**Self-driving greenhouse fruit picker**

**Who needs it and why**
- Growers of tomatoes and similar round fruit lack pickers at harvest time.
- We are a start-up. Our first machines must be picking at growers' sites this season, and our engineers will adjust them there, in the aisle.

**What it does**
- Drives along a row, finds ripe fruit, cuts its stalk and brings the fruit to a basket on board.

**Targets**
- Fruit: 55 to 85 mm across, up to 0.5 kg. A thick stalk, 5 mm, takes 80 N to cut.
- Rows are 1.6 m apart. Fruit hangs 0.8 m to one side of the machine's centreline, 0.7 to 1.5 m above the floor.
- Size, leaving out whatever reaches for the fruit: at most 750 mm wide, 1.7 m long and 1.6 m high.
- Mass: at most 130 kg.
- Travel: at least 0.8 m/s, ramps of 10%, turning on the spot.
- Paths are partly packed soil: mean ground pressure at most 20 kPa, with 40 mm clear under the hull.
- Four hours' work on one charge. One person changes the battery.

**Must fit**
- The growers' harvest basket, 400 x 330 x 85 mm, with 5 kg of fruit.
- Site chargers for 25.6 V batteries.
- A full-size keyboard and a 15 inch screen on board.

**Safety**
- Emergency stops within reach on the side away from the picked row, with a deliberate reset.
- Nothing may drop after a stop. One person must be able to free the machine's motions without the computer.

**Environment**
- Greenhouse: damp air, dew, drips from above, wet floor.

**Making it**
- Ten machines a year.
- The maker is a small sheet-metal and machining shop. Ten machines justify no moulds or dies, and a few fitters build each one by hand.

**Design reasoning**

**What the row asks of the machine**

The fruit lies in a band 0.8 m high and 0.8 m from the centreline, while the machine may be only 750 mm wide. So whatever reaches for the fruit has to come out of a narrow body, and the body has to stand firm while it does. I size the travel drive at the full 130 kg, which is 1,275 N.

**Tracks under a narrow hull**

Four wheels 100 mm wide, each with 50 mm of contact, would press with 1,275 / (4 x 0.1 x 0.05) = 64 kPa. Two tracks 100 mm wide, carried over 516 mm between the outer road wheels, give 12.4 kPa.

Each side has a 24 V, 400 W gear motor rated at 25 N m. At the sprocket's pitch radius of 71.6 mm that is 349 N per track.
- A 10% ramp takes 127 N. With another 10% for rolling, the total is 255 N of the 698 N available.
- Turning on the spot at a friction of 0.8 takes 0.8 x 1,275 x 0.516 / 4 = 132 N m, and rolling another 127 x 0.275 = 35 N m. With the tracks 550 mm apart the drives give 192 N m.

The idler slides 36 mm inward, so that the track passes over the wheels, and 12 mm outward for tension and wear. A jack screw moves it and a bolt through its axle clamps it, both worked from outside.

**An arm instead of a lift**

A lift with a horizontal slide would cover the band, but a rigid slide about 0.8 m long is longer than the machine may be wide, and it needs further axes to bring the fruit to a basket. A four-axis arm folds, and swings round to the basket.

Its shoulder is 968 mm high. The upper arm is 465 mm, the forearm 330 mm, and the fruit lies 283 mm from the wrist. With the tool level:
- at 1.5 m the wrist is 726 mm from the shoulder, and the two links span 795 mm;
- at 0.7 m the shoulder stands 10 degrees above level, the elbow is bent 98 degrees and the wrist 88 of its 100.

At full reach the arm pulls sideways. About the middle of the loaded track, some 15 kg of arm and fruit leave 59 - 15 x 9.81 x 0.23 = 25 N m to tip the machine. The other 85 kg, if centred between the tracks, hold it with about 229 N m.

**Torque at each joint**

The payload adds 0.5 x 9.81 x 1.08 = 5.3 N m at the shoulder. With an estimated 54 N m for the arm itself, that makes 59 N m. The estimates for elbow and wrist are 16 and 3.3 N m.

I use closed, greased strain wave units of 100 to 1, because they carry the link on their own bearing and keep damp out. Their seals and grease take 0.49, 0.24 and 0.07 N m to turn (sizes 25, 17 and 14). A servo straight on the input would therefore fail at every joint. The shoulder's 0.64 N m would leave (0.64 - 0.49) x 100 x 0.8 = 12 N m, and the base's 0.32 N m would not turn its unit at all.

Each joint gets a stage ahead of its reducer:

| Joint | Servo and stage | Left after drag | Rated | Needed |
|---|---|---|---|---|
| Base | 100 W, planetary 3:1 | 33 N m | 20 | 6 on the ramp |
| Shoulder | 200 W, belt 72:30 | 84 N m | 66 | 59 |
| Elbow | 100 W, belt 32:18 | 26 N m | 20 | 16 |
| Wrist | 30 W, belt 32:18 | 8 N m | 6 | 3.3 |

The size 25 unit, at 67 N m, limits the shoulder.

**Links that can be cut, turned and milled**

The upper arm is a box of two 5 mm plates with 6 mm webs. Both plates reach the elbow, where a thin 70 x 90 mm bearing opposite the reducer makes it a true fork. Forearm and tool use 60 mm tube on turned spigots, clocked by dowels. At the elbow's peak of 54 N m the bored tube end sees about 11 MPa, and 33 at its screw holes, against a fatigue strength of about 95 for 6061-T6, so stiffness and fit govern, not strength.

**Grip first, then cut**

A cutter alone would need a basket under every fruit. Two fingers with four soft pads each hold the fruit first. The actuator's 50 N acts on 20 mm levers and gives about 25 x 20 / 52 = 9.6 N per finger. A fruit weight of 5 N then needs a friction of 5 / (2 x 9.6) = 0.26 at the pads, less what their cupped shape carries, to be tested on wet fruit. The jaws hang 20 mm below the tool's axis, so the top of an 85 mm fruit stays 12 mm under the blades.

The shears' servo works on the moving blade's tail at 4.7 to 1. Its 1.5 N m gives 1.5 x 4.7 / 0.063 = 112 N at the stalk, about 105 N after pivot drag.

**Eyes either side of the arm**

Two cameras stand 620 mm apart on a mast, about 0.9 m from the fruit. The arm's base lies between them, so each looks past a different side of it. The wide spacing sharpens depth but narrows the view they share. A small camera on the tool covers the last stretch. Sheet hoods shed the drips.

**Box, shelf and basket**

Slotted profile frames the control box and mast, because it needs only sawing, tapping and drilled or counterbored holes, and can be changed on site. The keyboard lies on the box and the screen stands behind the arm. The basket sits on two cross rails, between two long rails that run back over the box posts. Full, it pulls the rear posts up with only 52 x 235 / 260 = 47 N.

**Processes for ten machines**

Hull, body, covers and hoods are laser-cut and bent aluminium, welded where they must keep water out. Joint parts are turned or milled. The motor cover, fingers and tool housing are printed in PA12, since their shapes are awkward to mill and ten sets do not pay for moulds. Motors, reducers, bearings, belts, tracks and most of the electrics are bought.

**Power, stops and leads**

A 25.6 V, 60 Ah lithium iron phosphate battery lies on runners behind a rear hatch. Two stop buttons on the aisle side, 815 and 900 mm high, drop two contactors in series and the brake supply. Spring brakes then hold the tracks, base, shoulder and elbow. The wrist has none: its load is only 0.033 N m at the reducer's input, less than the 0.07 N m of drag. Warm and run in, the unit drags less: if that measures under 0.033 N m, the wrist needs a brake. A selector and a hold-to-run button release a brake without the computer.

The deck's cable ways have 20 mm collars, the hull drains, and the hatches have gaskets. The base motor's lead runs down inside the column. The arm's other leads run mostly outside, in conduit and sleeves, so they can be replaced without taking a joint apart.

**Order of assembly and service**

The hull is welded, then wheels, drives and tracks go on, then body and deck. The arm's links are built on the bench and joined from the base outward. Box, mast and battery follow. A 3 mm pin through each joint sets its zero. The blade fuses lie behind a lid held by four screws.

**Check against the brief**

- Width 661 of 750 mm over track and hoods, length 1,493 of 1,700 mm, height 1,452 of 1,600 mm: met.
- Mass: estimated at 100 kg, to be weighed.
- Speed 1.02 m/s against 0.8, ramp, turning: met by calculation. Turning sweeps a 1.69 m circle, so it must be done beyond the rows, which are 1.6 m apart.
- Ground pressure 12.4 kPa against 20, clearance 55 mm against 40: met.
- Picking band: within the arm's reach at top and bottom. The mast cameras look level, so the lowest fruit lies 36 degrees below their axis; their view of it is to be tested, and needs a lens of 72 degrees in height or tilted stands.
- Fruit of 46 to 98 mm: met. Payload: 59 of the rated 66 N m at the shoulder, on estimated masses, to be confirmed once the arm is weighed.
- Stalk: 105 N against 80 N, met.
- Four hours: 1,536 Wh allows a mean of 384 W, less the reserve kept below 23 V, to be tested.
- Basket, keyboard and screen: met.
- Charging at 25.6 V: the socket takes 20 A, and its diode leaves the pins dead. Whether the site chargers fit it, keep to that and start on it must be asked.
- Battery change by one person: 14 kg, held by a plug and two screws behind the hatch, to be tried.
- Stops, reset and brake release: provided, to be tested. The gripper's actuator locks itself and has no release by hand, with about 10 N at each finger. So its clevis pin has a knurled grip below, by which it is screwed out and drawn downward by hand. A round hole in the gripper head would let it out at only one place of its 15 mm stroke; a slot as long as the stroke lets both fingers part from the rod wherever it has stopped. The pin is only hand-tight, and whether it stays so at work is to be tested. The wrist can be pushed, against about 7 N m; if the shears can't with their servo dead, they need a release too.
- Damp: to be tested. The control case has air slots, so its I/O board needs varnish, with its plug headers masked, which isn't in the model yet. Keyboard and screen stand in the drips, and need sealed types or a cover.
- Picking this season: not shown; delivery times of reducers, motors and tracks are needed first.

A weak spot that stays open until the arm is weighed: the shoulder has only 1.1 times the torque it needs, so a heavier arm or tool means a new drive.

One I don't accept: mast, screen and box stand inside the arm's swing, and only the controller keeps the arm off them, and off an engineer at work there. Safe work beside the arm is missed until two things are worked out before release, and the model has neither:
- Fixed stops that bar the arm from mast and screen. A stop at the base alone won't do: the shoulder leans back 60 degrees past upright, which puts the elbow 465 x sin 60 = 403 mm behind the column, and the mast stands 255 mm behind it. So base, shoulder and elbow all need stops, at angles that leave the picking band and the basket free, and the shoulder's must bear its drive's peak of 150 N m and the weight of arm and fruit, up to 59 N m, which makes 209 N m before the blow of the moving arm.
- An enabling switch, so that in a row not closed to people, tracks, arm and shears move only slowly and only while it is held. The safety relay wants a reset each time it opens, so the switch needs torque-off contacts of its own, a choice of mode, and a check on speed apart from the controller.

design.py (build123d, millimetres) builds the pieces and their assembly, and ends with product, the parts list, where each made piece names the folder of its shop programs. Its other words: bodies: what moves as one, the first standing still; joins: how the copies of a body hold; joints: a tree, each at 0 in the pose drawn; loops: pins that close a linkage; couples: gears, screws, belts and cables; cables: drawn only; order: each copy with the way it comes from, and how far; show: about six seconds of the product at work; along: threaded on before the wire is fixed; yearly: how many are made in a year; spec: the ratings, loads, sizes and flows of such a product; drives: what moves each axis; tools: tool points with their payload; unit: two parts of one bought reducer or screw. Part 1 of 5:

FILE: design.py
"""Tracked greenhouse fruit picker: a four-axis arm, two hooded cameras, a control box and a basket on two rubber tracks."""
import math
from contextlib import contextmanager

from build123d import *


# Screw holes: a tapped hole is drawn at the thread's diameter
CLEAR = {3: 3.4, 4: 4.5, 5: 5.5, 6: 6.6, 8: 9, 10: 11}
PITCH = {3: 0.5, 4: 0.7, 5: 0.8, 6: 1, 8: 1.25, 10: 1.5}
CLINCH = {3: (4.2, 6.3, 1.5), 4: (5.4, 7.9, 2), 5: (6.4, 8.7, 2)}  # self-clinching nuts: hole, body, its height
CLINCH_HOLE = {m: nut[0] for m, nut in CLINCH.items()}
DOWEL_HOLE = {d: round(d - 0.03, 2) for d in (3, 4, 5)}  # reamed tight
SLIP_HOLE = {d: round(d + 0.02, 2) for d in (3, 4, 5)}  # reamed for a dowel to slide in
WASHERS = {6: (6.4, 18, 1.6), 8: (8.4, 24, 2), 10: (10.5, 30, 2.5)}  # ISO 7093: bore, outside, thickness
LEAD = 0.5  # lead-in chamfer on seats and spigots
EDGE_BREAK = 0.3  # on cut edges: large plates are chamfered, small pieces tumbled, and large bent sheets and profile ends dressed by hand before coating
BEARINGS = {"6202": (15, 21.4, 35, 11), "6004": (20, 27, 42, 12), "6814": (70, 78, 90, 10)}  # bore, inner ring, outside, width
SEATS = {size: (d - 0.02, width) for size, (_, _, d, width) in BEARINGS.items()}  # N7 housings


def ring(d, count, start=0, at=(0, 0)):
    return [(at[0] + d / 2 * math.cos(a), at[1] + d / 2 * math.sin(a)) for a in (math.radians(start + 360 * k / count) for k in range(count))]


def corners(x, y, at=(0, 0)):
    return [(at[0] + i * x, at[1] + j * y) for i in (-1, 1) for j in (-1, 1)]


# Running gear. Each side is seen from outside: x toward its drive end, y up, z outward from the hull
TRACK_W, TRACK_MID = 100, 60
TRACK_T, TRACK_CORD = 6, 3.1  # carcass, and its cords from the inner face
RIB_H, RIB_W, LUGS = 4, 17, 43  # two ribs to each lug
LUG_H, LUG_W = 10, 42  # drive lugs
END_X, END_Z, END_D = 410, 178, 137  # the cords run 2150 round the wheels: 43 lugs at the sprocket's 50 pitch
LARGE_D, SMALL_D, TYRE_W, ROAD_STEP = 160, 140, 20, 172
ROAD_WHEELS = [((1.5 - k) * ROAD_STEP, d / 2 + TRACK_T + RIB_H, d / 2) for k, d in enumerate((LARGE_D, SMALL_D, LARGE_D, SMALL_D))]
TRACK_WHEELS = [(END_X, END_Z, END_D / 2), (-END_X, END_Z, END_D / 2), ROAD_WHEELS[3], ROAD_WHEELS[0]]
WHEEL_W, RIM_W, HUB_D, HUB_FACE = 90, 21, 124, 73  # HUB_FACE: floor of the outer recess
WHEEL_Z = TRACK_MID - WHEEL_W / 2
HUB_BARREL, HUB_BEARINGS = 42, (17, 56)
CAP_D, CAP_T, CAP_SCREWS = 76, 3, ring(60, 4, 45)
AXLE_L, AXLE_PILOT, AXLE_FLANGE = WHEEL_Z + HUB_BEARINGS[1] + BEARINGS["6202"][3] + 0.1, 16, 32
SPROCKET_TEETH, SPROCKET_T, DRUM_BORE, DRUM_SCREWS = 9, 10, 60, ring(74, 4, 45)
DRUM_FACE, SHAFT_END, DRIVE_HOUSING_L = 90, 89.5, 58
DRIVE_BEARINGS, DRIVE_KEYS = (-1.5, 46), (-24, 75)
GEAR_PILOT, GEAR_SCREWS = 60, ring(70, 4, 45)  # 80 mm planetary gearbox face
TRACK_SOCKET = (-40, 0, -170)
KEY_W, KEY_SEAT, KEY_L, KEY_FLOOR, KEY_TOP = 6, 5.98, 25, 6.5, 12.8  # DIN 6885 A 6 x 6, in a P9 seat
# Track tensioner, worked from outside: a jack screw pushes the idler's axle, and a bolt through the axle clamps it
IDLER_IN, IDLER_OUT, IDLER_BORE, IDLER_WASHER = 36, 12, 8.5, (8.4, 21, 4)  # travel in, to pass the track over the wheels, and out, for 500 N and wear
# The axle's flange lies on bare metal beside the slot, and under its bolt's 15 kN stays shut up to 136 N m; the track asks 57 standing and 98 at rated pull
IDLER_FLANGE, IDLER_FLANGE_T, TENSION_BLOCK_D, TENSION_TAIL = 80, 9, 72, 97
LUG_X, LUG_HALF, LUG_SCREWS, JACK_Z, JACK_L = 84 - END_X, 7, [(0, -21), (0, 21)], 6, 65
SKIRT_Z, SKIRT_T, SPACER_D, SKIRT_TOP = 106, 1.5, 10, END_Z + END_D / 2 - 18  # the top run has room to sag
SKIRT_SCREWS = [*[(x, 210) for x in (-290, -240, -90, 90, 290, 325)], (-272, 165), (325, 180)]

# Hull, body and deck
HULL_W, SIDE_T, HULL_T, HULL_R = 430, 6, 2, 4
HULL_END, HULL_TOP, HULL_FLOOR, HULL_SEAM = 470, 275, 112, 205
HULL_EDGE = [(435, HULL_FLOOR), (HULL_END, 180), (HULL_END, HULL_TOP - 17), (440, HULL_TOP)]
DRAIN_D, DRAINS = 8, corners(195, 415) + corners(195, 140)
LID_END, LID_SCREWS = 432, [(x, 415) for x in (-190, -120, 0, 120, 190)]
BODY_T, BODY_END, BODY_SEAM = 2, 375, 60
BODY_FRONT = [(125, -BODY_END), (210, -312)]
BODY_REAR = [(210, 92), (278, 212), (278, 306), (190, BODY_END)]  # far side and rear
BODY_Z, FRAME_T, DECK_Z, DECK_T = HULL_TOP + BODY_T, 5, 525, 6
BODY_H = DECK_Z - DECK_T - FRAME_T - BODY_Z
DECK_EDGE = [(-183, -440), (275, -440), (290, -425), (290, 400), (190, 480), (-190, 480), (-290, 400), (-290, -345)]
DECK_SCREWS = [(i * x, y) for i in (-1, 1) for x, y in ((80, -361), (196, -280), (196, -185), (196, -90), (196, 0), (264, 260), (80, 361))]
SONAR_HOLE, SONAR_SCREWS = 37, [(-27, 0), (27, 0)]
LABEL_T = 0.8
WALL_SCREWS = [(-270, 415), (-270, 360), (-270, 305), (-170, 360), (-145, 450)]  # in the near wall
REAR_SONAR_AT, CHARGE_AT = (155, 440), (-155, 440)  # on the rear wall
WALL_PORT, WALL_PORT_D = (30, 350), 10  # the near range sensor's lead leaves here and runs over the deck's edge
HATCH, HATCH_WAY, HATCH_Y, HATCH_SCREWS = (260, 236), (220, 222), -165, [(x, z) for x in (-120, 120) for z in (-95, 0, 95)]  # for battery, fuses and track drives
HATCH_LIP, GASKET_T, GASKET_GAP, GASKET_STOP_D = 10, 3, 2, 8  # folded edges keep a hatch flat on its gasket, which spacers let it squeeze by a third
PORT_D, PORT_BORE, PORT_FOOT, PORT_H = 50, 45, 60, 20  # the deck's two cable ways have collars that stand above the wet
# The battery slides straight out of the rear hatch, on runners that lie just above its sill
BATTERY, BATTERY_Y, BATTERY_FOOT, BATTERY_SOCKET = (200, 330, 190), 165, 18, (60, 50)
BEARER_YS, RUNNER_X, RUNNER_W, RUNNER_T = (40, 300), 80, 20, 10
TRAY_HALF, TRAY_YS = BATTERY[0] / 2 + 4.5, (BATTERY_Y - BATTERY[1] / 2 + 3, BATTERY_Y + BATTERY[1] / 2 + BATTERY_FOOT)
STRAP_W, STRAP_X, STRAP_LEG, STRAP_H = 25, 122, TRAY_HALF + 2.5, BODY_T + RUNNER_T + BATTERY[2] + 1  # inside sizes
UNIT_UP = 12  # the hull's electrics stand clear of its floor
HULL_UNITS = [("Track driver", -60, -240), ("Track driver", -60, -65), ("Main fuse", 150, -115), ("Charge fuse", 95, -115), ("Charge diode", 45, -115),
              ("Branch fuse", 50, -225), ("Branch fuse", 100, -225), ("Minus bus", 150, -225), ("Brake chopper", 100, -310)]
LINE_CAMERA, LINE_CAMERA_SCREWS, LAMP_AT = (15, -420), [(-24, 0), (24, 0)], (250, -422)

# White box, shelf and control case
SLIM, STOUT = 20, 30  # slotted profiles: slot 6 and slot 8
PROFILES = {SLIM: (6, 1.6, 5.5, 6.1, 1.5, 4.2), STOUT: (8, 2.1, 8.25, 9, 2, 6.8)}  # slot, lip, half the cavity, depth, rib, core hole
HEAD_ROOM = {SLIM: 10, STOUT: 15}  # counterbores down to the slot's floor, so that a screw's head bears on the core and not on the lips
BOX_X, BOX_W, BOX_TOP, PANEL_T, COVER_T = 50, 480, 870, 1.5, 1.5
POST_YS, SHELF_Z, SHELF_END, SHELF_YS = (-390, -130), 822, -795, (-785, -465)
POST_XS = [BOX_X + i * (BOX_W / 2 - PANEL_T - SLIM / 2) for i in (-1, 1)]
CROSS_L = POST_XS[1] - POST_XS[0] - SLIM
BOX_FRONT, BOX_BACK, BOX_NOSE = POST_YS[0] - SLIM / 2, POST_YS[1] + SLIM / 2, (-437, 833)
RAIL_Z, PANEL_NUT_ZS, BACK_NUT_ZS, TAB_SCREW, TOP_SCREW = 705, (625, 750), (725, 790), (-260, 850), (-220, -260)
LIP_END, LIP_SCREW_Y = -457, -447  # the top's front lip lies on the shelf rails
CASE_HOLES, BACK_HOLES, GROMMET_D = [(x, 640) for x in (-130, -80, 50, 100)], [(x, 760) for x in (-130, -80, 70, 150)], 20  # grommets in the rear of case and box
STOP_AT, BUTTON_HOLE = (-140, 815), 22.3  # in the box's back, at the aisle; an IEC 60947 hole
COMPUTER_X, COMPUTER_SCREWS = -30, corners(90, (POST_YS[1] - POST_YS[0]) / 2)
CASE_XS, CASE_YS, CASE_H, CASE_T = (-160, 287), (-378, -142), 165, 1.2
# The case's lid is also the lower part of the box's far side: with four screws out it draws out sideways, and the fuses lie just behind it
DOOR_X, DOOR_SCREWS = POST_XS[1] + SLIM / 2, [(y, z) for y in POST_YS for z in (560, 660)]
LID_TABS, LID_TAB_W, LID_TAB_L = (-320, -200), 30, 8  # they lie in slots of the case's end wall
ISOLATOR_AT, ISOLATOR_SCREWS = (-72, 606), corners(29, 29)
FAN_AT, FAN_SCREWS = (170, 630), corners(35.75, 35.75)  # 80 mm fan
PLATE_Z, PLATE_T, PLATE_SCREWS, CASE_PORT = DECK_Z + CASE_T + 10, 2.5, corners(190, 100, (BOX_X, -262)), (40, -185)
CASE_UNITS = [("Servo driver", x, -300) for x in (90, 130, 170, 210)] + [("Contactor", -122, -250), ("Contactor", -70, -250), ("Precharge unit", -85, -180), ("Safety relay", -20, -225), ("Brake diodes", -15, -328),
                                                                          ("Converter", 35, -305), ("Fuse block", 262, -215), ("Servo fuses", 262, -325)]
UNITS = {"Servo driver": (34, 110, 76), "Contactor": (45, 56, 70), "Safety relay": (45, 99, 100), "Converter": (56, 96, 35), "Fuse block": (34, 80, 40), "Track driver": (100, 140, 45), "Main fuse": (40, 70, 35), "Branch fuse": (30, 50, 30),
         "Servo fuses": (30, 56, 40), "Charge fuse": (30, 50, 30), "Charge diode": (30, 50, 20), "Minus bus": (30, 56, 25), "Precharge unit": (70, 30, 45), "Brake diodes": (30, 56, 50), "Brake chopper": (110, 40, 35)}
BOARD, BOARD_T, BOARD_AT, BOARD_SCREWS = (120, 70), 1.6, (160, -192), corners(55, 30)
BOARD_PLUGS = {"Supply": (-38, -26), "Fan": (40, 27), "Tool": (24, -27), "Stop": (24, 0), **{f"Range {k + 1}": (-42 + 16 * k, 27) for k in range(5)}, "Range 6": (20, 14)}
KEYBOARD, KEYBOARD_AT = (455, 150), (68, -262)
BASKET, BASKET_RIM, BASKET_X = (400, 330, 85), 14, 55
MONITOR_Y, MONITOR_Z, STAND_T, VESA, STAND_SCREWS = 286, 815, 5, corners(50, 50), corners(45, 15, (0, -42))  # VESA 100

# Mast and camera heads
MAST_X, MAST_Y, BEAM_Z, BEAM_L = -210, 200, 975, 600
LEG_STEP, HEAD_STEP = 230, 480
BRACKET, BRACKET_T, BRACKET_HOLE = 45, 5, 27
PLACARD_T, PLACARD_ZS = 1.2, (573, 1000)
PLACARD_SCREWS = [(-275, BEAM_Z), (0, BEAM_Z), (275, BEAM_Z), (-LEG_STEP / 2, 590), (LEG_STEP / 2, 590)]
HOOD_Z, HOOD_L, HOOD_T, HEAD_PLATE_T, HEAD_BRACKET_T = 1292, 250, 1.2, 2, 4
HOOD_NOSE = [(-135, 160), (-260, 73), (-150, 0)]  # from the post's middle and the hood's underside
HOOD_TAIL = [(10, 0), (55, 43), (55, 130), (15, 160)]
HOOD_MID, HOOD_FLANGE = -70, 28
HOOD_SCREWS, HEAD_SCREWS, HEAD_NUT_ZS = corners(100, 63, (0, HOOD_MID)), corners(30, 15, (0, -60)), (-80, -30)
STAND_H, STAND_X, CAMERA_SCREWS, HEAD_PORTS = 40, 62, [(-20, 0), (20, 0)], [(-95, -45), (95, -45)]
TIE_ZS = (1065, 1090)
# The operator's station is on the back of the rear mast leg: the mast stands between it and the arm
STATION, STATION_AT, STATION_EAR, STATION_SCREWS = (72, 190, 60), (23, 835), 18, corners(23, 104)  # from the leg's middle, and its height
STATION_KEYS = {"Stop station head": 65, "Reset button head": 15, "Brake selector": -25, "Release button head": -65}

# Arm. Each link: x along it, z along its joint's axis toward the viewer
J1_AT, J1_TURN = (45, 120), -15
J2_Z, J2_TURN, UPPER_L = 968, 61, 465
J3_TURN, FORE_L = -43, 330
J4_TURN = -18
# Hollow strain wave units, 100 to 1
WAVE = {25: dict(od=115, flange=9, pcd=102, n=12, m=4, body=90, depth=27.5, out=21, end=-33.5, bore=29, shaft=35, face=76, face_pcd=57, face_n=12, face_m=4, hub=42, hub_pcd=35.5, nm=67, grams=(1428, 420, 200)),
        17: dict(od=84, flange=7, pcd=74, n=12, m=3, body=64, depth=28.5, out=20, end=-35.5, bore=19, shaft=24, face=54, face_pcd=40, face_n=12, face_m=3, hub=32, hub_pcd=25.5, nm=24, grams=(680, 200, 120)),
        14: dict(od=74, flange=7, pcd=64, n=8, m=3, body=54, depth=26, out=19, end=-32.5, bore=14, shaft=18, face=45, face_pcd=34, face_n=8, face_m=3, hub=27, hub_pcd=20.5, nm=7.8, grams=(483, 142, 74))}
FLANGE_SCREWS = {size: ring(w["pcd"], w["n"]) for size, w in WAVE.items()}
FACE_SCREWS = {size: ring(w["face_pcd"], w["face_n"]) for size, w in WAVE.items()}
INPUT_SCREWS = {size: ring(w["hub_pcd"], 6, 30) for size, w in WAVE.items()}
PILOT_DEPTH, FACE_SINK, HUB_WEB = 0.6, 4.5, 6  # recess that centres a link on a reducer's output, and room for the screws there
SERVOS = {200: (60, 77, 135, 50, 70, 14, 29), 100: (40, 54, 110, 30, 46, 8, 30), 30: (40, 54, 54, 30, 46, 8, 30)}  # watts: square, over the corners, length, pilot, bolt circle, shaft, its length
SERVO_SCREWS = {watts: ring(s[4], 4, 45) for watts, s in SERVOS.items()}
GEARHEAD_L = 50  # the base motor's 3 to 1 planetary stage, with the motor's own face and shaft
BELT_PITCH, BELT_W, PULLEY_HUB, PULLEY_FLANGE, PULLEY_FACE = 3, 9, 5.5, 1.2, 10.3  # HTD 3M
PULLEY_L = PULLEY_HUB + 2 * PULLEY_FLANGE + PULLEY_FACE
PULLEYS = {18: (8, 15, True), 30: (14, 22, True), 32: (12, 22, False), 72: (12, 22, False)}  # teeth: bore, hub, flanges; the belt slides onto the reducer's plain pulley
SHAFT_KEYS = {8: (3, 2.2, 5.4), 12: (4, 3.5, 7.8), 14: (5, 4, 9.3)}  # DIN 6885, by shaft: width, and from the axis to the floor of its seat and to the roof of the hub's keyway
STUB_D, STUB_T, STUB_SHOULDER, STUB_KEY_L, STUB_KEY_Z = 12, 4, 4.5, 10, 14
COUPLING_D, COUPLING_L, COUPLING_HUB, COUPLING_SCREWS = 25, 32, 10.5, [(8.25, 4), (8.25, 28)]  # between the base's gearhead and reducer
J2_BELT, J3_BELT, J4_BELT = (72, 30, 135, 142), (32, 18, 128.8, 111), (32, 18, 83.7, 81)  # teeth on the reducer and the motor, centres, teeth of the belt
COLUMN_D, COLUMN_WALL, COLUMN_T, FOOT_SCREWS = 100, 3, 8, corners(64, 48) + corners(48, 64)
J1_D, J1_BORE, J1_SEAT, J1_BOTTOM, J1_PLATE_T, J1_SCREWS = 140, 106, 829, 785, 8, ring(120, 6, 30)
TURNTABLE_Z, TURNTABLE_T = J1_SEAT + WAVE[25]["out"] - PILOT_DEPTH, 16
COLUMN_L = J1_BOTTOM - J1_PLATE_T - 2 * COLUMN_T - DECK_Z
CUP_D, CUP_WALL, CUP_FLOOR, CUP_WINDOW, CUP_SCREWS = 66, 4, 6, 24, ring(120, 2)  # the base motor hangs in a cup round the coupling
CUP_L = J1_BOTTOM - J1_PLATE_T - J1_SEAT - WAVE[25]["end"] + STUB_SHOULDER + COUPLING_L - COUPLING_HUB + SERVOS[100][6]
SHOULDER_D, BRACKET_Z, SHOULDER_T, SHOULDER_COVER_T = 146, 42, 16, 2
SHOULDER_H = J2_Z - TURNTABLE_Z - TURNTABLE_T
FOOT_BOLTS, FOOT_DOWELS = (-60, -20, 20, 60), (-40, 40)
SHOULDER_COVER_SCREWS, CONDUIT_SCREWS, CONDUIT_AT = ring(130, 6, 30), [(-14, -84), (14, -84)], (-98, 95)
J2_SEAT = BRACKET_Z + PILOT_DEPTH - WAVE[25]["out"]
ARM_IN, ARM_T, ARM_HALF, ELBOW_D = 35, 5, 64, 112
ARM_TAPER = math.degrees(math.atan2(ARM_HALF - ELBOW_D / 2, UPPER_L))
HUB_BORE, HUB_SCREWS, BELT_WAY = 122, ring(132, 6)[1:], (32, 16)  # half the width and the depth of the way for the belt
WEB_T, WEB_XS, WEB_HOLES, WEB_HOLE_D, WEB_SCREWS = 6, (72, 360), (136, 232, 318), 42, (90, 184, 275, 351)
CAN_D, CAN_WALL, CAN_FLANGE_D, CAN_L, CAN_SCREWS = 84, 1.5, 102, 96, ring(93, 4)  # only a cover
J2_MOTOR_Z, J2_MOUNT_T, MOUNT_D, MOUNT_WALL = -5, 6, 84, 3  # the motor stands in a cup
MOUNT_FLANGE_D, MOUNT_FLANGE_T, MOUNT_SCREWS, MOUNT_SHIFT = 110, 5.5, ring(97, 4, 45), 2  # the cup slides between the webs to tighten the belt
CAN_PORT, CAN_PORT_D, CONDUIT_D, CONDUIT_BORE = 45, 25, 22, 18  # the motor's plug, 17.2 over its corners, goes through conduit and bush
GUIDE_M, GUIDE_BORE, GUIDE_L, CONDUIT_TAIL = 28, 23, 16, 42  # the can's bush grips the conduit, and its tail slides in the lower fitting as the shoulder turns
SERVO_SOCKETS = {200: J2_MOTOR_Z - ARM_IN - ARM_T - CAN_PORT, 100: -84}  # in the side; the base and wrist motors have theirs in the end
J3_SEAT, ELBOW_FACE, ELBOW_SCREWS, ELBOW_HUB_D, ELBOW_NOSE = 12.5, 48, ring(100, 6), 106, 60
J3_PLATE_SCREWS, COVER_SCREWS, COVER_HALF = corners(9, 42) + [(0, -35), (0, 35)], corners(20, 36), 28
COVER_ROOM, COVER_WELL = 31, 6.5  # half the motor cover's inside, and the wells of its screws, which keep 1.75 of wall to it
TRUNNION_L, TRUNNION_BORE, TRUNNION_SCREWS = 11, 48, ring(57, 6, 30)  # carries the elbow's second bearing
# Mastering holes: with a 3 mm pin through both links, the base stands square, the upper arm upright, and elbow and wrist straight
J1_MASTER, J2_MASTER, J3_MASTER, J4_MASTER = ring(129, 1, 45), 55, 49, 32
CLIP_D, CLIP_REACH, TABLE_CLIP, ARM_CLIP = 14, 14, (-20, 48), (190, 14)  # P-clips of the harness, and their screws
CHEEK_H, CHEEK_WALL, EYE_D, EYE_T = 32, 8, 22, 7
CHEEK_SIDE, CHEEK_LAND = 4, 20  # the sides are thin except this far from their screws
ELBOW_CHEEK, WRIST_CHEEK = (30, 21, 70), (27, 18.5, 46)  # outside radius, inside radius, screws from the joint
TUBE_D, TUBE_T, TUBE_L, TUBE_SCREW, TUBE_PORT, TUBE_PORT_D = 60, 2.5, 138, 12, 62, 20
TUBE_SEAT, SPIGOT_L, SPIGOT_PLAY, TUBE_PIN_TURN = 56, 30, 0.04, 45  # the bored ends carry the bending, and a radial dowel clocks each
PLUG_T, PLUG_SCREWS, PLUG_DOWELS, PLUG_WAY = 5, corners(16, 10), [(-19, 0), (19, 0)], 22
HARNESS_D, HARNESS_Z, HARNESS_TIES = 12, -38, {"Black harness tie": 130, "Harness tie": 199}  # the leads of wrist and tool lie along the forearm's far side, plugs and all
BLOCK_X = ELBOW_NOSE + 2 * PLUG_T + TUBE_L - FORE_L  # rear face of the wrist block, from the wrist
BLOCK_HALF, BLOCK_Z, BLOCK_END, BLOCK_SCREWS = 34, 28, -54, [(x, i * 28) for x in (-115, -100, -68) for i in (-1, 1)]
GUARD_T, GUARD_SCREWS, BLOCK_TOP_SCREWS = 3, BLOCK_SCREWS[:2] + BLOCK_SCREWS[4:], [(x, -8) for x in (-106, -89, -72)]
WRIST_D, J4_SEAT, WRIST_FACE, TOOL_NOSE = 84, 3.5, 36, 52
# Gripper and shears: x from the wrist, y up
HEAD_X = TOOL_NOSE + 2 * PLUG_T + TUBE_L
PIVOT_X, PIVOT_Z, FINGER_HALF, FINGER_TURN, FINGER_SWING = 231, 20, 8.2, -14, 21
JAW, JAW_T = [(26, 18), (52, 29), (78, 18)], 4  # the hollow of a jaw, at the fruit's middle
JAW_DROP, CUP_H, CUP_IN = 20, 24, 7  # the jaws hang low, so that a 98 mm fruit stays under the shears, and close in above and below
PAD, CLEVIS_L, FORK_HALF = (22, 19, 4), 13, 20
PIN_X = PIVOT_X + PIVOT_Z * math.tan(math.radians(FINGER_TURN))
STROKE = PIVOT_Z * math.tan(math.radians(FINGER_SWING))  # the clevis pin's, to either side of the pivots
PIN_GRIP_D, PIN_GRIP_L = 6, 32  # the pin's grip reaches down to the head's lower edge, and is thin, so that it stays behind the fruit
CUTTER_Y, CUTTER_T, SHEAR_X = TUBE_D / 2, 5, 220
BLADE_SHEET, BLADE_T, BLADE_L, BLADE_BOSS, BLADE_BEVEL, BLADE_HEEL = 2, 1.9, 76, 30, 30, 21
FIXED_TURN, TAIL_TURN = 3, 9  # the fixed edge lies beside the stalk; the moving blade's tail is set so that its edge passes the fixed one by 3.5 degrees, 3.9 at the stalk
BLADE_SCREWS, BLADE_DOWELS, BLADE_DOWEL_UP = [(-15, 20), (2, 20)], [(-6.5, 21.5), (8, -8)], 1.6  # the dowels keep the fixed blade's edge in its place
SHOULDER_L, DISC_H, DISCS = 8, 0.55, 4  # the pivot screw, and its disc springs as fitted (0.7 free)
# The servo's lever points away from the pivot and works in a slot of the blade's tail: 4.7 to 1 where the edge meets a 5 mm stalk, and more from there on,
# so that the rated 1.5 N m gives 105 N at the stalk after the pivot's drag
CRANK_X, CRANK_R, CRANK_SWING, CRANK_TURN, CRANK_GAP = -54, 16, 80, -60, 0.8
BLADE_SWING, BLADE_TURN = [math.degrees(math.atan2(CRANK_R * math.sin(a), CRANK_R * math.cos(a) - CRANK_X)) for a in map(math.radians, (CRANK_SWING, CRANK_TURN))]
SADDLE_SCREWS = [(TOOL_NOSE + PLUG_T + x, 0) for x in (TUBE_SCREW, TUBE_L - TUBE_SCREW)]
TUBE_PORT_X = TOOL_NOSE + PLUG_T + TUBE_PORT
CUTTER_SCREWS, HOUSING_SCREWS = [(SHEAR_X + BLADE_SCREWS[0][0], -BLADE_SCREWS[0][1])], [(95, -18), (95, 18), (165, -29), (165, 29)]
HOUSING_H, HOUSING_T, HOUSING_SEAT, SERVO_UP, SERVO_EARS = 52, 2.5, 7.5, 20.6, corners(24.75, 5, (-10.1, 0))
HORN_FACE = SERVO_UP - 2 * BLADE_T - CRANK_GAP
SERVO_CASE, CRADLE_PLAY = (-30.3, 10.1, 10), 0.15  # a standard servo's case from its shaft: both ends and half its width; the housing's cradle holds it
HOUSING_EDGE = [(58, 14), (90, 28), (150, 36), (205, 36), (234, 31)]  # half its plan
BLADE_WAY_HALF, BLADE_WAY_H, BLADE_WAY_END = 30, 7, 228  # the side walls end square beside the blades, 2 thick
TOOL_CAMERA, HOUSING_SEAM, HOUSING_SIDE_SCREWS = (-21, 34), 19, [(177, 12), (199, 12)]

ADD, CUT = Mode.ADD, Mode.SUBTRACT
UP = (Align.CENTER, Align.CENTER, Align.MIN)
ACROSS = Plane(origin=(0, 0, 0), x_dir=(1, 0, 0), z_dir=(0, 1, 0))  # x as it is, y down, toward +y


# Features


def outline(points):
    """A polygon; a third number rounds that corner."""
    with BuildSketch() as sketch:
        Polygon(*[p[:2] for p in points], align=None)
        for x, y, r in (p for p in points if len(p) > 2 and p[2]):
            fillet(sketch.vertices().sort_by_distance((x, y, 0))[0], r)
    return sketch.face()


def rounded(points, r):
    return [(x, y, r) for x, y in points]


def mirrored(points):
    """The right half of an outline, then its left half."""
    return [*points, *[(-x, *rest) for x, *rest in points[::-1]]]


def flipped(points):
    """The upper half of an outline, then its lower half."""
    return [*points, *[(x, -y, *rest) for x, y, *rest in points[::-1]]]


def shifted(points, t, closed=False):
    """The same path, t to its left."""
    out = []
    for k, p in enumerate(points):
        pairs = [(points[k - 1], p)] * (closed or k > 0) + [(p, points[(k + 1) % len(points)])] * (closed or k < len(points) - 1)
        a, b = [Vector(u[1] - v[1], v[0] - u[0]).normalized() for u, v in (pairs[0], pairs[-1])]
        out.append(tuple(Vector(*p) + (a + b) * (t / (1 + a.dot(b))))[:2])
    return out


def folded(points, t, r):
    """The section of a sheet, t thick, that lies to the left of the path and is bent on an inside radius r."""
    left = [(b[0] - a[0]) * (c[1] - b[1]) > (b[1] - a[1]) * (c[0] - b[0]) for a, b, c in zip(points, points[1:], points[2:])]
    near, far = [0, *[r + t * k for k in left], 0], [0, *[r + t * (not k) for k in left], 0]
    return outline([(*p, q) for p, q in zip(points, near)] + [(*p, q) for p, q in zip(shifted(points, t), far)][::-1])


def slab(face, z0, z1, plane=Plane.XY, mode=ADD):
    extrude(plane.offset(z0) * face, amount=z1 - z0, dir=plane.z_dir, mode=mode)


def block(x0, x1, y0, y1, z0, z1, r=0, plane=Plane.XY, mode=ADD):
    slab(outline(rounded([(x0, y0), (x1, y0), (x1, y1), (x0, y1)], r)), z0, z1, plane, mode)


def boss(d, z0, z1, spots=((0, 0),), plane=Plane.XY, mode=ADD):
    with Locations(*[plane.location * Pos(x, y, z0) for x, y in spots]):
        Cylinder(d / 2, z1 - z0, align=UP, mode=mode)


def drill(d, z0, z1, spots=((0, 0),), plane=Plane.XY):
    boss(d, z0, z1, spots, plane, CUT)


def blind(d, mouth, floor, spots, plane=Plane.XY):
    """Holes that end in the drill's point."""
    drill(d, min(mouth, floor), max(mouth, floor), spots, plane)
    with Locations(*[plane.location * Pos(x, y, floor) * Rot(180 * (floor < mouth), 0, 0) for x, y in spots]):
        Cone(d / 2, 0, 0.3 * d, align=UP, mode=CUT)


def sink(m, z0, z1, spots, plane=Plane.XY, deeper=0):
    """Holes for ISO 10642 screws, countersunk at z1."""
    drill(CLEAR[m], min(z0, z1), max(z0, z1), spots, plane)
    with Locations(*[plane.location * Pos(x, y, z1) * Rot(180 * (z1 > z0), 0, 0) for x, y in spots]):
        Cone(1.12 * m + deeper, CLEAR[m] / 2, 1.12 * m + deeper - CLEAR[m] / 2, align=UP, mode=CUT)


def slots(length, width, z0, z1, spots, plane=Plane.XY, turn=0):
    with BuildSketch(plane.offset(z0)) as sketch:
        with Locations(*spots):
            SlotOverall(length, width, rotation=turn)
    extrude(sketch.sketch, amount=z1 - z0, dir=plane.z_dir, mode=CUT)


def bevels(points):
    """The path with each corner that has a third number chamfered by it."""
    out = []
    for k, (x, y, *c) in enumerate(points):
        here = Vector(x, y)
        out += [tuple(here + (Vector(*q[:2]) - here).normalized() * c[0])[:2] for q in (points[k - 1], points[(k + 1) % len(points)])] if c else [(x, y)]
    return out


def turned(*points, mode=ADD):
    """Revolves a section of (diameter, z) or (diameter, z, chamfer) about z."""
    revolve(Plane.XZ * outline(bevels([(d / 2, *rest) for d, *rest in points])), Axis.Z, mode=mode)


def seat(d, floor, mouth):
    """A bore about z with a lead-in at its mouth."""
    way = math.copysign(LEAD, mouth - floor)
    turned((0, floor), (d, floor), (d, mouth - way), (d + 2 * LEAD, mouth), (0, mouth), mode=CUT)


def runs(wheels):
    """For a belt round wheels (x, y, r), anticlockwise: the angles at which it meets and leaves each."""
    leave = [math.atan2(b[1] - a[1], b[0] - a[0]) - math.acos((a[2] - b[2]) / math.dist(a[:2], b[:2])) for a, b in zip(wheels, wheels[1:] + wheels[:1])]
    return [(a, a + (b - a) % math.tau) for a, b in zip(leave[-1:] + leave, leave)]


def rim(wheel, angle, out=0):
    return wheel[0] + (wheel[2] + out) * math.cos(angle), wheel[1] + (wheel[2] + out) * math.sin(angle)


def wrap(wheels, out=0):
    """The face inside a belt that lies so far outside the wheels."""
    arcs = [[rim(w, t, out) for t in (a, (a + b) / 2, b)] for w, (a, b) in zip(wheels, runs(wheels))]
    return Face(Wire([e for arc, after in zip(arcs, arcs[1:] + arcs[:1]) for e in (Edge.make_three_point_arc(*arc), Edge.make_line(arc[2], after[0]))]))


def pitched(wheels, out, count):
    """Even places along that belt, from the middle of the first wheel's arc; x points outward."""
    legs = []
    for wheel, after, (a, b) in zip(wheels, wheels[1:] + wheels[:1], runs(wheels)):
        legs += [((b - a) * (wheel[2] + out), wheel, a, True), (math.dist(rim(wheel, b), rim(after, b)), wheel, b, False)]
    whole, places = sum(leg[0] for leg in legs), []
    for k in range(count):
        s = (legs[0][0] / 2 + k * whole / count) % whole
        for length, wheel, a, curved in legs:
            if s <= length:
                break
            s -= length
        a += curved * s / (wheel[2] + out)
        places.append(Pos(*rim(wheel, a, out)) * Rot(0, 0, math.degrees(a)) * Pos(0, 0 if curved else s))
    return places


def facing(point, normal):
    """A plane on an upright wall, with y up."""
    return Plane(origin=point, x_dir=(-normal[1], normal[0], 0), z_dir=(*normal[:2], 0))


def wall(a, b, z, along=0.5):
    """That plane outside the wall from a to b."""
    return facing((a[0] + (b[0] - a[0]) * along, a[1] + (b[1] - a[1]) * along, z), (b[1] - a[1], a[0] - b[0]))


def ears(unit, x=0, y=0):
    return [(x, y + i * (UNITS[unit][1] / 2 + 6)) for i in (-1, 1)]


def web_plane(side):
    """Outer face of the upper arm's upper (1) or lower (-1) web."""
    return Rot(90 - 90 * side, 0, 0) * Pos(0, ARM_HALF) * Rot(0, 0, -ARM_TAPER) * Rot(-90, 0, 0)


def belt_wheels(belt):
    return [(x, 0, teeth * BELT_PITCH / math.tau) for x, teeth in ((0, belt[0]), (belt[2], belt[1]))]


def cheek_screws(cheek):
    return [(-cheek[2], i * (cheek[0] + cheek[1]) / 2) for i in (-1, 1)]


BODY_EDGE = mirrored(BODY_FRONT + BODY_REAR)
WEB_SPOTS = [tuple((web_plane(side) * Pos(x, 0, -WEB_T / 2)).position)[:2] for side in (1, -1) for x in WEB_SCREWS]
SONARS = [facing((20, -BODY_END, 480 - BODY_Z), (0, -1)), wall(*BODY_FRONT, 360 - BODY_Z), wall(*BODY_EDGE[-2:], 360 - BODY_Z),
          *[facing((i * BODY_FRONT[1][0], 15, 424 - BODY_Z), (i, 0)) for i in (-1, 1)]]
REAR_SONAR, CHARGE_PLANE = [Plane(origin=(x, BODY_END, z - BODY_Z), x_dir=(0, 0, 1), z_dir=(0, 1, 0)) for x, z in (REAR_SONAR_AT, CHARGE_AT)]
NEAR_WALL, WALL_SPOTS = facing((-BODY_FRONT[1][0], 0, -BODY_Z), (-1, 0)), [(-y, z) for y, z in WALL_SCREWS]
TOOL_SOCKETS = [wall(HOUSING_EDGE[2], HOUSING_EDGE[1], 20, along) for along in (0.62, 0.2)]  # M12, for gripper and shears and for the camera
SIDE_HATCH, REAR_HATCH = facing((BODY_FRONT[1][0], HATCH_Y, BODY_H / 2), (1, 0)), facing((0, BODY_END, BODY_H / 2), (0, 1))
RUNNER_SCREWS = [(i * RUNNER_X, y) for i in (-1, 1) for y in BEARER_YS]
BATTERY_SCREWS, STRAP_SCREWS = [(i * RUNNER_X, TRAY_YS[1] - BATTERY_FOOT / 2) for i in (-1, 1)], [(-STRAP_X, 0), (STRAP_X, 0)]
POST_SPOTS = [(x, y) for x in POST_XS for y in POST_YS]
LEG_YS = [MAST_Y + i * LEG_STEP / 2 for i in (-1, 1)]
MAST_FEET = [(MAST_X + i * (STOUT / 2 + BRACKET_HOLE), y) for i in (-1, 1) for y in LEG_YS]


# Hull and running gear


def make_hull_side():
    with BuildPart() as part:
        slab(outline(mirrored([(300, 55, 30), (HULL_EDGE[0][0], HULL_FLOOR - 8, 6), *rounded(HULL_EDGE[1:], HULL_R + HULL_T)])), -SIDE_T, 0)
        for x in (-ROAD_STEP, 0, ROAD_STEP):  # arches between the axles
            slab(Pos(x, 0) * outline(mirrored([(57, 50), (35, HULL_FLOOR - 10, 15)])), -SIDE_T, 0, mode=CUT)
        drill(AXLE_PILOT + 0.3, -SIDE_T, 0, [w[:2] for w in ROAD_WHEELS])
        slots(IDLER_IN + IDLER_OUT + AXLE_PILOT + 0.3, AXLE_PILOT + 0.3, -SIDE_T, 0, [((IDLER_IN - IDLER_OUT) / 2 - END_X, END_Z)])  # the idler's travel
        drill(GEAR_PILOT + 0.3, -SIDE_T, 0, [(END_X, END_Z)])
        drill(CLEAR[6], -SIDE_T, 0, [(END_X + x, END_Z + y) for x, y in GEAR_SCREWS])
        drill(CLEAR[5], -SIDE_T, 0, [(LUG_X + x, END_Z + y) for x, y in LUG_SCREWS] + SKIRT_SCREWS)
    return part.part


def make_hull_floor():
    half = HULL_W / 2 - SIDE_T
    with BuildPart() as part:
        path = [*HULL_EDGE[:2], (HULL_END, HULL_SEAM)]
        slab(folded([(-y, z) for y, z in path[::-1]] + path, HULL_T, HULL_R), -half, half, Plane.YZ)
        drill(CLINCH_HOLE[4], HULL_FLOOR, HULL_FLOOR + HULL_T, [spot for unit in HULL_UNITS for spot in ears(*unit)])
        drill(DRAIN_D, HULL_FLOOR, HULL_FLOOR + HULL_T, DRAINS)
    return part.part


def make_hull_nose():
    half = HULL_W / 2 - SIDE_T
    with BuildPart() as part:
        slab(folded([(HULL_END, HULL_SEAM), *HULL_EDGE[2:], (400, HULL_TOP)], HULL_T, HULL_R), -half, half, Plane.YZ)
        drill(CLINCH_HOLE[5], HULL_TOP - HULL_T, HULL_TOP, LID_SCREWS)
    return part.part


def axle(flange, flange_t):
    seat_z = WHEEL_Z + HUB_BEARINGS[0]
    turned((0, 0.5 - SIDE_T), (AXLE_PILOT, 0.5 - SIDE_T, LEAD), (AXLE_PILOT, 0), (flange, 0, LEAD), (flange, flange_t, LEAD), (20, flange_t), (20, seat_z), (15, seat_z), (15, AXLE_L, LEAD), (0, AXLE_L))


def make_axle():
    with BuildPart() as part:
        axle(AXLE_FLANGE, 6)
        drill(10, -SIDE_T, 20)
        drill(6, AXLE_L - 17, AXLE_L)
    return part.part


def make_idler_axle():
    with BuildPart() as part:
        axle(IDLER_FLANGE, IDLER_FLANGE_T)
        drill(IDLER_BORE, -SIDE_T, AXLE_L)
    return part.part


def make_wheel_hub():
    d, w = SEATS["6202"]
    low, high = HUB_BEARINGS
    with BuildPart() as part:
        turned((HUB_D - 5, 0, LEAD), (HUB_D, 0, LEAD), (HUB_D, RIM_W), (HUB_BARREL, RIM_W), (HUB_BARREL, WHEEL_W - RIM_W), (HUB_D, WHEEL_W - RIM_W), (HUB_D, WHEEL_W, LEAD), (HUB_D - 5, WHEEL_W, LEAD),
               (HUB_D - 5, HUB_FACE), (d, HUB_FACE, LEAD), (d, high), (30, high), (30, low + w), (d, low + w), (d, low, LEAD), (HUB_D - 5, low))
        drill(4, WHEEL_W - RIM_W, HUB_FACE, CAP_SCREWS)
        drill(24, low, RIM_W, ring(84, 8))  # lightening holes
    return part.part


def tyre(d):
    with BuildPart() as part:
        boss(d, 0, TYRE_W)
        drill(HUB_D + 0.1, 0, TYRE_W)
    return part.part


def make_large_tyre():
    return tyre(LARGE_D)


def make_small_tyre():
    return tyre(SMALL_D)


def make_idler_tyre():
    return tyre(END_D)


def make_hub_cap():
    with BuildPart() as part:
        boss(CAP_D, 0, CAP_T)
        drill(CLEAR[4], 0, CAP_T, CAP_SCREWS)
    return part.part


def make_idler_cap():
    with BuildPart() as part:
        add(make_hub_cap())
        drill(15, 0, CAP_T)  # round the head of the axle's bolt
    return part.part


def make_tension_block():  # the axle bolt's nut: it backs the flange and covers the slot, and its tail runs between the heads of the lug's screws
    with BuildPart() as part:
        boss(TENSION_BLOCK_D, -2 * JACK_Z, 0)
        block(0, TENSION_TAIL, -16, 16, -2 * JACK_Z, 0, 3)
        drill(8, -2 * JACK_Z, 0)
    return part.part


def make_tension_lug():
    with BuildPart() as part:
        block(-LUG_HALF, LUG_HALF, -28, 28, -2 * JACK_Z, 0, 2)
        drill(5, -2 * JACK_Z, 0, LUG_SCREWS)
        drill(6, -LUG_HALF, LUG_HALF, [(0, -JACK_Z)], Plane.YZ)
    return part.part


def make_drive_housing():
    d, w = SEATS["6004"]
    low, high = DRIVE_BEARINGS
    with BuildPart() as part:
        turned((d, low, LEAD), (GEAR_PILOT, low, LEAD), (GEAR_PILOT, 0), (88, 0, LEAD), (88, 8, LEAD), (54, 8), (54, DRIVE_HOUSING_L, LEAD), (d, DRIVE_HOUSING_L, LEAD), (d, high), (37, high), (37, low + w), (d, low + w))
        drill(CLEAR[6], 0, 8, GEAR_SCREWS)
    return part.part


def make_drive_shaft():
    collar = DRIVE_BEARINGS[0]
    with BuildPart() as part:
        turned((0, -42), (19.98, -42, 1), (19.98, collar - 3), (26, collar - 3), (26, collar), (20, collar), (20, DRIVE_HOUSING_L), (19.98, DRIVE_HOUSING_L + 1), (19.98, SHAFT_END, 1), (0, SHAFT_END))
        drill(8, SHAFT_END - 22, SHAFT_END)
        slots(KEY_L, KEY_SEAT, KEY_FLOOR, 11, [(0, z) for z in DRIVE_KEYS], Plane.YZ, 90)
    return part.part


def make_bearing_sleeve():
    length = DRIVE_BEARINGS[1] - DRIVE_BEARINGS[0] - BEARINGS["6004"][3]
    with BuildPart() as part:
        turned((20.2, 0), (26, 0, 0.3), (26, length, 0.3), (20.2, length))
    return part.part


def make_outer_drum():
    web, top = TRACK_MID + SPROCKET_T / 2, WHEEL_Z + WHEEL_W
    with BuildPart() as part:
        turned((20, DRIVE_HOUSING_L, LEAD), (29, DRIVE_HOUSING_L, 1), (29, web - 4), (DRUM_BORE - 0.3, web - 4, LEAD), (DRUM_BORE - 0.3, web), (88, web), (88, top - RIM_W), (END_D, top - RIM_W, 1), (END_D, top, 1),
               (END_D - 9, top, LEAD), (END_D - 9, DRUM_FACE), (20, DRUM_FACE, LEAD))
        block(0, KEY_TOP, -KEY_W / 2, KEY_W / 2, DRIVE_HOUSING_L, DRUM_FACE, mode=CUT)
        drill(CLEAR[5], web, DRUM_FACE, DRUM_SCREWS)
    return part.part


def make_inner_drum():
    web = TRACK_MID - SPROCKET_T / 2
    with BuildPart() as part:
        turned((DRUM_BORE, web, LEAD), (88, web), (88, WHEEL_Z + RIM_W), (END_D, WHEEL_Z + RIM_W, 1), (END_D, WHEEL_Z, 1), (END_D - 9, WHEEL_Z, LEAD), (END_D - 9, WHEEL_Z + 17), (DRUM_BORE, WHEEL_Z + 17, LEAD))
        drill(5, web - 15, web, DRUM_SCREWS)
    return part.part


def make_sprocket():
    root, start = END_D / 2 - LUG_H - 1, math.degrees(sum(runs(TRACK_WHEELS)[0]) / 2)
    gap = outline(flipped([(root, 8, 3), (END_D / 2 + 1, 15)]))
    with BuildPart() as part:
        with BuildSketch():
            Circle(END_D / 2 - 0.1)
            with PolarLocations(0, SPROCKET_TEETH, start):
                add(gap, mode=CUT)
        extrude(amount=SPROCKET_T)
        drill(DRUM_BORE, 0, SPROCKET_T)
        drill(CLEAR[5], 0, SPROCKET_T, DRUM_SCREWS)
    return part.part


def make_skirt():
    with BuildPart() as part:
        slab(outline(mirrored([(325, 150, 8), (350, SKIRT_TOP, 3)])), 0, SKIRT_T)
        drill(END_D + 4, 0, SKIRT_T, [(-END_X, END_Z), (END_X, END_Z)])
        drill(LARGE_D + 6, 0, SKIRT_T, [w[:2] for w in ROAD_WHEELS[::2]])
        drill(SMALL_D + 6, 0, SKIRT_T, [w[:2] for w in ROAD_WHEELS[1::2]])
        drill(CLEAR[5], 0, SKIRT_T, SKIRT_SCREWS)
    return part.part


def make_skirt_spacer():
    with BuildPart() as part:
        boss(SPACER_D, 0, SKIRT_Z)
        drill(5, 0, 15)
        drill(5, SKIRT_Z - 15, SKIRT_Z)
    return part.part


def make_battery_bearer():
    half = HULL_W / 2 - SIDE_T
    with BuildPart() as part:
        slab(folded([(16, -22), (16, 0), (-16, 0), (-16, -22)], BODY_T, BODY_T), -half, half, Plane.YZ)
        drill(CLINCH_HOLE[5], -BODY_T, 0, STRAP_SCREWS + [(-RUNNER_X, 0), (RUNNER_X, 0)])
    return part.part


def make_battery_tray():
    front, back = TRAY_YS
    with BuildPart() as part:
        slab(folded([(-TRAY_HALF, 28), (-TRAY_HALF, 0), (TRAY_HALF, 0), (TRAY_HALF, 28)], BODY_T, BODY_T), -back, -front, Plane.XZ)
        slab(folded([(front - 5.5, 28), (front - 5.5, 0), (front, 0)], BODY_T, BODY_T), -50, 50, Plane.YZ)  # the battery's stop
        block(-62, 62, front + 25, back - 25, 0, BODY_T, 12, mode=CUT)
        drill(CLEAR[5], 0, BODY_T, RUNNER_SCREWS)
        drill(CLINCH_HOLE[5], 0, BODY_T, BATTERY_SCREWS)
    return part.part


def make_battery_runner():
    with BuildPart() as part:
        block(-RUNNER_W / 2, RUNNER_W / 2, *TRAY_YS, 0, RUNNER_T)
        sink(5, 0, RUNNER_T, [(0, y) for y in BEARER_YS], deeper=0.5)
        drill(CLEAR[5], 0, RUNNER_T, [(0, BATTERY_SCREWS[0][1])])
    return part.part


def make_battery_strap():  # a hoop that the battery's front end slides under
    leg, top, foot = STRAP_LEG, STRAP_H, STRAP_X + 10
    with BuildPart() as part:
        slab(folded([(-foot, 0), (-leg, 0), (-leg, top), (leg, top), (leg, 0), (foot, 0)], BODY_T, BODY_T), -STRAP_W / 2, STRAP_W / 2, Plane.XZ)
        drill(CLEAR[5], 0, BODY_T, STRAP_SCREWS)
    return part.part


# Body and deck


def make_hull_lid():
    half = HULL_W / 2
    with BuildPart() as part:
        slab(outline(mirrored([(half, -LID_END, 5), (half, 95), *BODY_REAR[1:3], (half, 356), (half, LID_END, 5)])), 0, BODY_T)
        slab(outline(mirrored(rounded([(120, -358), (192, -304), (192, 350)], 20))), 0, BODY_T, mode=CUT)  # opening over battery and drives
        drill(CLEAR[5], 0, BODY_T, [(x, i * y) for x, y in LID_SCREWS for i in (-1, 1)])
    return part.part


def hatch_way(plane):
    w, h = HATCH_WAY
    block(-w / 2, w / 2, -h / 2, h / 2, -BODY_T, 0, 6, plane, CUT)
    drill(CLINCH_HOLE[4], -BODY_T, 0, HATCH_SCREWS, plane)


def make_hatch():
    w, h = HATCH
    with BuildPart() as part:
        slab(folded([(-h / 2, HATCH_LIP), (-h / 2, 0), (h / 2, 0), (h / 2, HATCH_LIP)], CASE_T, CASE_T), -w / 2, w / 2, Plane.YZ)
        drill(CLEAR[4], 0, CASE_T, HATCH_SCREWS)
    return part.part


def make_hatch_gasket():
    (w, h), (way_w, way_h) = HATCH, HATCH_WAY
    with BuildPart() as part:
        block(-w / 2, w / 2, 2 * CASE_T - h / 2, h / 2 - 2 * CASE_T, -GASKET_T, 0, 3)
        block(-way_w / 2, way_w / 2, -way_h / 2, way_h / 2, -GASKET_T, 0, 6, mode=CUT)
        drill(GASKET_STOP_D, -GASKET_T, 0, HATCH_SCREWS)
    return part.part

def make_front_wall():
    with BuildPart() as part:
        half = BODY_FRONT[1][0]
        slab(folded([(-half, BODY_SEAM), *BODY_EDGE[-2:], *BODY_FRONT, (half, BODY_SEAM)], BODY_T, BODY_T), 0, BODY_H)
        for plane in SONARS:
            drill(SONAR_HOLE, -BODY_T, 0, plane=plane)
            drill(CLINCH_HOLE[3], -BODY_T, 0, SONAR_SCREWS, plane)
        drill(CLINCH_HOLE[4], -BODY_T, 0, WALL_SPOTS, NEAR_WALL)
        drill(WALL_PORT_D, -BODY_T, 0, [(-WALL_PORT[0], WALL_PORT[1])], NEAR_WALL)
        hatch_way(SIDE_HATCH)
    return part.part


def make_rear_wall():
    with BuildPart() as part:
        slab(folded(mirrored([(BODY_REAR[0][0], BODY_SEAM), *BODY_REAR]), BODY_T, BODY_T), 0, BODY_H)
        for plane in (REAR_SONAR, CHARGE_PLANE):
            drill(SONAR_HOLE, -BODY_T, 0, plane=plane)
            drill(CLINCH_HOLE[3], -BODY_T, 0, SONAR_SCREWS, plane)
        hatch_way(REAR_HATCH)
    return part.part


def make_body_frame():
    with BuildPart() as part:
        slab(outline(rounded(BODY_EDGE, 2 * BODY_T)), 0, FRAME_T)
        slab(outline(rounded(shifted(BODY_EDGE, 24, True), 10)), 0, FRAME_T, mode=CUT)
        drill(5, 0, FRAME_T, DECK_SCREWS)
        drill(7, 0, FRAME_T, MAST_FEET[1:2])  # room for a screw's tip
    return part.part


def make_front_label():
    with BuildPart() as part:
        block(-122, 122, 0, 174, 0, LABEL_T, 2)
    return part.part


def make_side_label():
    path = [tuple(wall(*BODY_REAR[:2], 0, 0.04).origin)[:2], BODY_REAR[1], (BODY_REAR[2][0], BODY_REAR[2][1] - 3)]
    with BuildPart() as part:
        slab(folded([(-x, y) for x, y in path], LABEL_T, 2 * BODY_T), 2, BODY_H - 2)
    return part.part


def make_deck():
    with BuildPart() as part:
        slab(outline(rounded(DECK_EDGE, 8)), -DECK_T, 0)
        drill(PORT_D, -DECK_T, 0, [J1_AT, CASE_PORT])  # cable ways
        sink(5, -DECK_T, 0, DECK_SCREWS)
        drill(CLEAR[5], -DECK_T, 0, POST_SPOTS)
        drill(6, -DECK_T, 0, [(J1_AT[0] + x, J1_AT[1] + y) for x, y in FOOT_SCREWS])
        drill(6, -DECK_T, 0, MAST_FEET)
        drill(5, -DECK_T, 0, PLATE_SCREWS + [(J1_AT[0] + x, MONITOR_Y + y) for x, y in STAND_SCREWS])
        drill(4, -DECK_T, 0, [(at[0] + x, at[1] + y) for at in (LINE_CAMERA, LAMP_AT) for x, y in LINE_CAMERA_SCREWS])
    return part.part


def make_monitor_stand():
    up = MONITOR_Z - DECK_Z
    with BuildPart() as part:
        slab(folded([(-70, 0), (0, 0), (0, up + 65)], STAND_T, 8), -65, 65, Plane.YZ)
        drill(CLEAR[5], 0, STAND_T, STAND_SCREWS)
        drill(CLEAR[4], 0, STAND_T, [(x, up + z) for x, z in VESA], Plane.XZ)
        slots(150, 60, 0, STAND_T, [(0, 130)], Plane.XZ, 90)
        block(-38, 38, up - 55, up + 45, 0, STAND_T, 12, Plane.XZ, CUT)
    return part.part


# Slotted profiles


def profile_edge(size):
    """Outline of a slotted profile, without its core hole."""
    slot, lip, cavity, depth, rib, _ = PROFILES[size]
    half, web = size / 2, rib / math.sqrt(2)
    groove = [(slot / 2, -half), (slot / 2, lip - half), (cavity, lip - half), (cavity, -cavity - web), (half - depth - web, depth - half)]
    side = [(1 - half, -half), *[(-x, y) for x, y in groove], *groove[::-1], (half - 1, -half)]
    return [(x * c - y * s, x * s + y * c) for c, s in ((1, 0), (0, 1), (-1, 0), (0, -1)) for x, y in side]


def profile(size, length, tapped=(), seats=()):
    """A length along z, with its core tapped at the ends named; seats are (side, z), where a screw goes through it from that side."""
    m = 5 if size == SLIM else 8
    with BuildPart() as part:
        slab(outline(profile_edge(size)), 0, length)
        drill(PROFILES[size][5], 0, length)
        for end in tapped:
            drill(m, end * (length - 4 * m), end * (length - 4 * m) + 4 * m)
        for side, z in seats:
            plane = facing((0, 0, z), side)
            drill(CLEAR[m], -size / 2, size / 2, plane=plane)
            drill(HEAD_ROOM[size], core(size), size / 2, plane=plane)
    return part.part


def core(size):
    """From a profile's axis to the floor of its slots."""
    return size / 2 - PROFILES[size][3]


def make_box_post():
    return profile(SLIM, SHELF_Z - SLIM / 2 - DECK_Z, (0, 1), [((1, 0), RAIL_Z - DECK_Z)])


def make_cross_rail():
    return profile(SLIM, CROSS_L, (0, 1))


def make_shelf_rail():
    return profile(SLIM, BOX_BACK - SHELF_END, (), [((i, 0), BOX_BACK - y) for y in SHELF_YS for i in (-1, 1)] + [((0, 1), BOX_BACK - y) for y in POST_YS])


def make_mast_leg():
    return profile(STOUT, BEAM_Z - STOUT / 2 - DECK_Z, (1,))


def make_mast_beam():
    return profile(STOUT, BEAM_L, (), [((0, up), BEAM_L / 2 + i * step / 2) for step, up in ((LEG_STEP, 1), (HEAD_STEP, -1)) for i in (-1, 1)])


def make_mast_post():
    return profile(STOUT, HOOD_Z - 6 - BEAM_Z - STOUT / 2, (0,))


# White box and control case


def box_side(low):
    with BuildPart() as part:
        slab(outline([(BOX_BACK, low, 2), (BOX_BACK, BOX_TOP, 2), (BOX_FRONT, BOX_TOP, 3), (*BOX_NOSE, 3), (BOX_NOSE[0], 760, 3), (BOX_FRONT + 3, 745, 3), (BOX_FRONT + 3, low, 2)]), 0, PANEL_T)
        drill(CLEAR[5], 0, PANEL_T, [(y, z) for y in POST_YS for z in PANEL_NUT_ZS if z > low])
        drill(CLEAR[4], 0, PANEL_T, [TAB_SCREW])
    return part.part


def make_box_side():
    return box_side(DECK_Z)


def make_far_side():  # it ends above the case's lid
    return box_side(DECK_Z + CASE_H + 2)


def make_box_top():
    half, tab, lip = BOX_W / 2 - PANEL_T, (TAB_SCREW[0] - 40, TAB_SCREW[0] + 40), SHELF_Z + SLIM / 2 + COVER_T
    with BuildPart() as part:
        slab(folded([(BOX_BACK, BOX_TOP), (BOX_FRONT, BOX_TOP), (BOX_FRONT - BOX_TOP + lip, lip), (LIP_END, lip)], COVER_T, COVER_T), -half, half, Plane.YZ)
        for i in (-1, 1):
            block(i * (half - 5), i * half, tab[0] - 2, tab[1] + 2, BOX_TOP - COVER_T, BOX_TOP, mode=CUT)  # bend reliefs
            slab(folded([(i * half, BOX_TOP - 32), (i * half, BOX_TOP), (i * (half - 6), BOX_TOP)][::i], COVER_T, COVER_T), -tab[1], -tab[0], Plane.XZ)
        drill(CLINCH_HOLE[4], -half, half, [TAB_SCREW], Plane.YZ)
        drill(CLINCH_HOLE[4], BOX_TOP - COVER_T, BOX_TOP, [TOP_SCREW])
        drill(CLEAR[5], lip - COVER_T, lip, [(x - BOX_X, LIP_SCREW_Y) for x in POST_XS])
    return part.part


def make_box_back():  # it closes the box above the case
    with BuildPart() as part:
        block(BOX_X - BOX_W / 2, BOX_X + BOX_W / 2, RAIL_Z - SLIM / 2, BOX_TOP, 0, PANEL_T, 2)
        drill(CLEAR[5], 0, PANEL_T, [(x, z) for x in POST_XS for z in BACK_NUT_ZS])
        drill(GROMMET_D, 0, PANEL_T, BACK_HOLES)
        drill(BUTTON_HOLE, 0, PANEL_T, [STOP_AT])
    return part.part
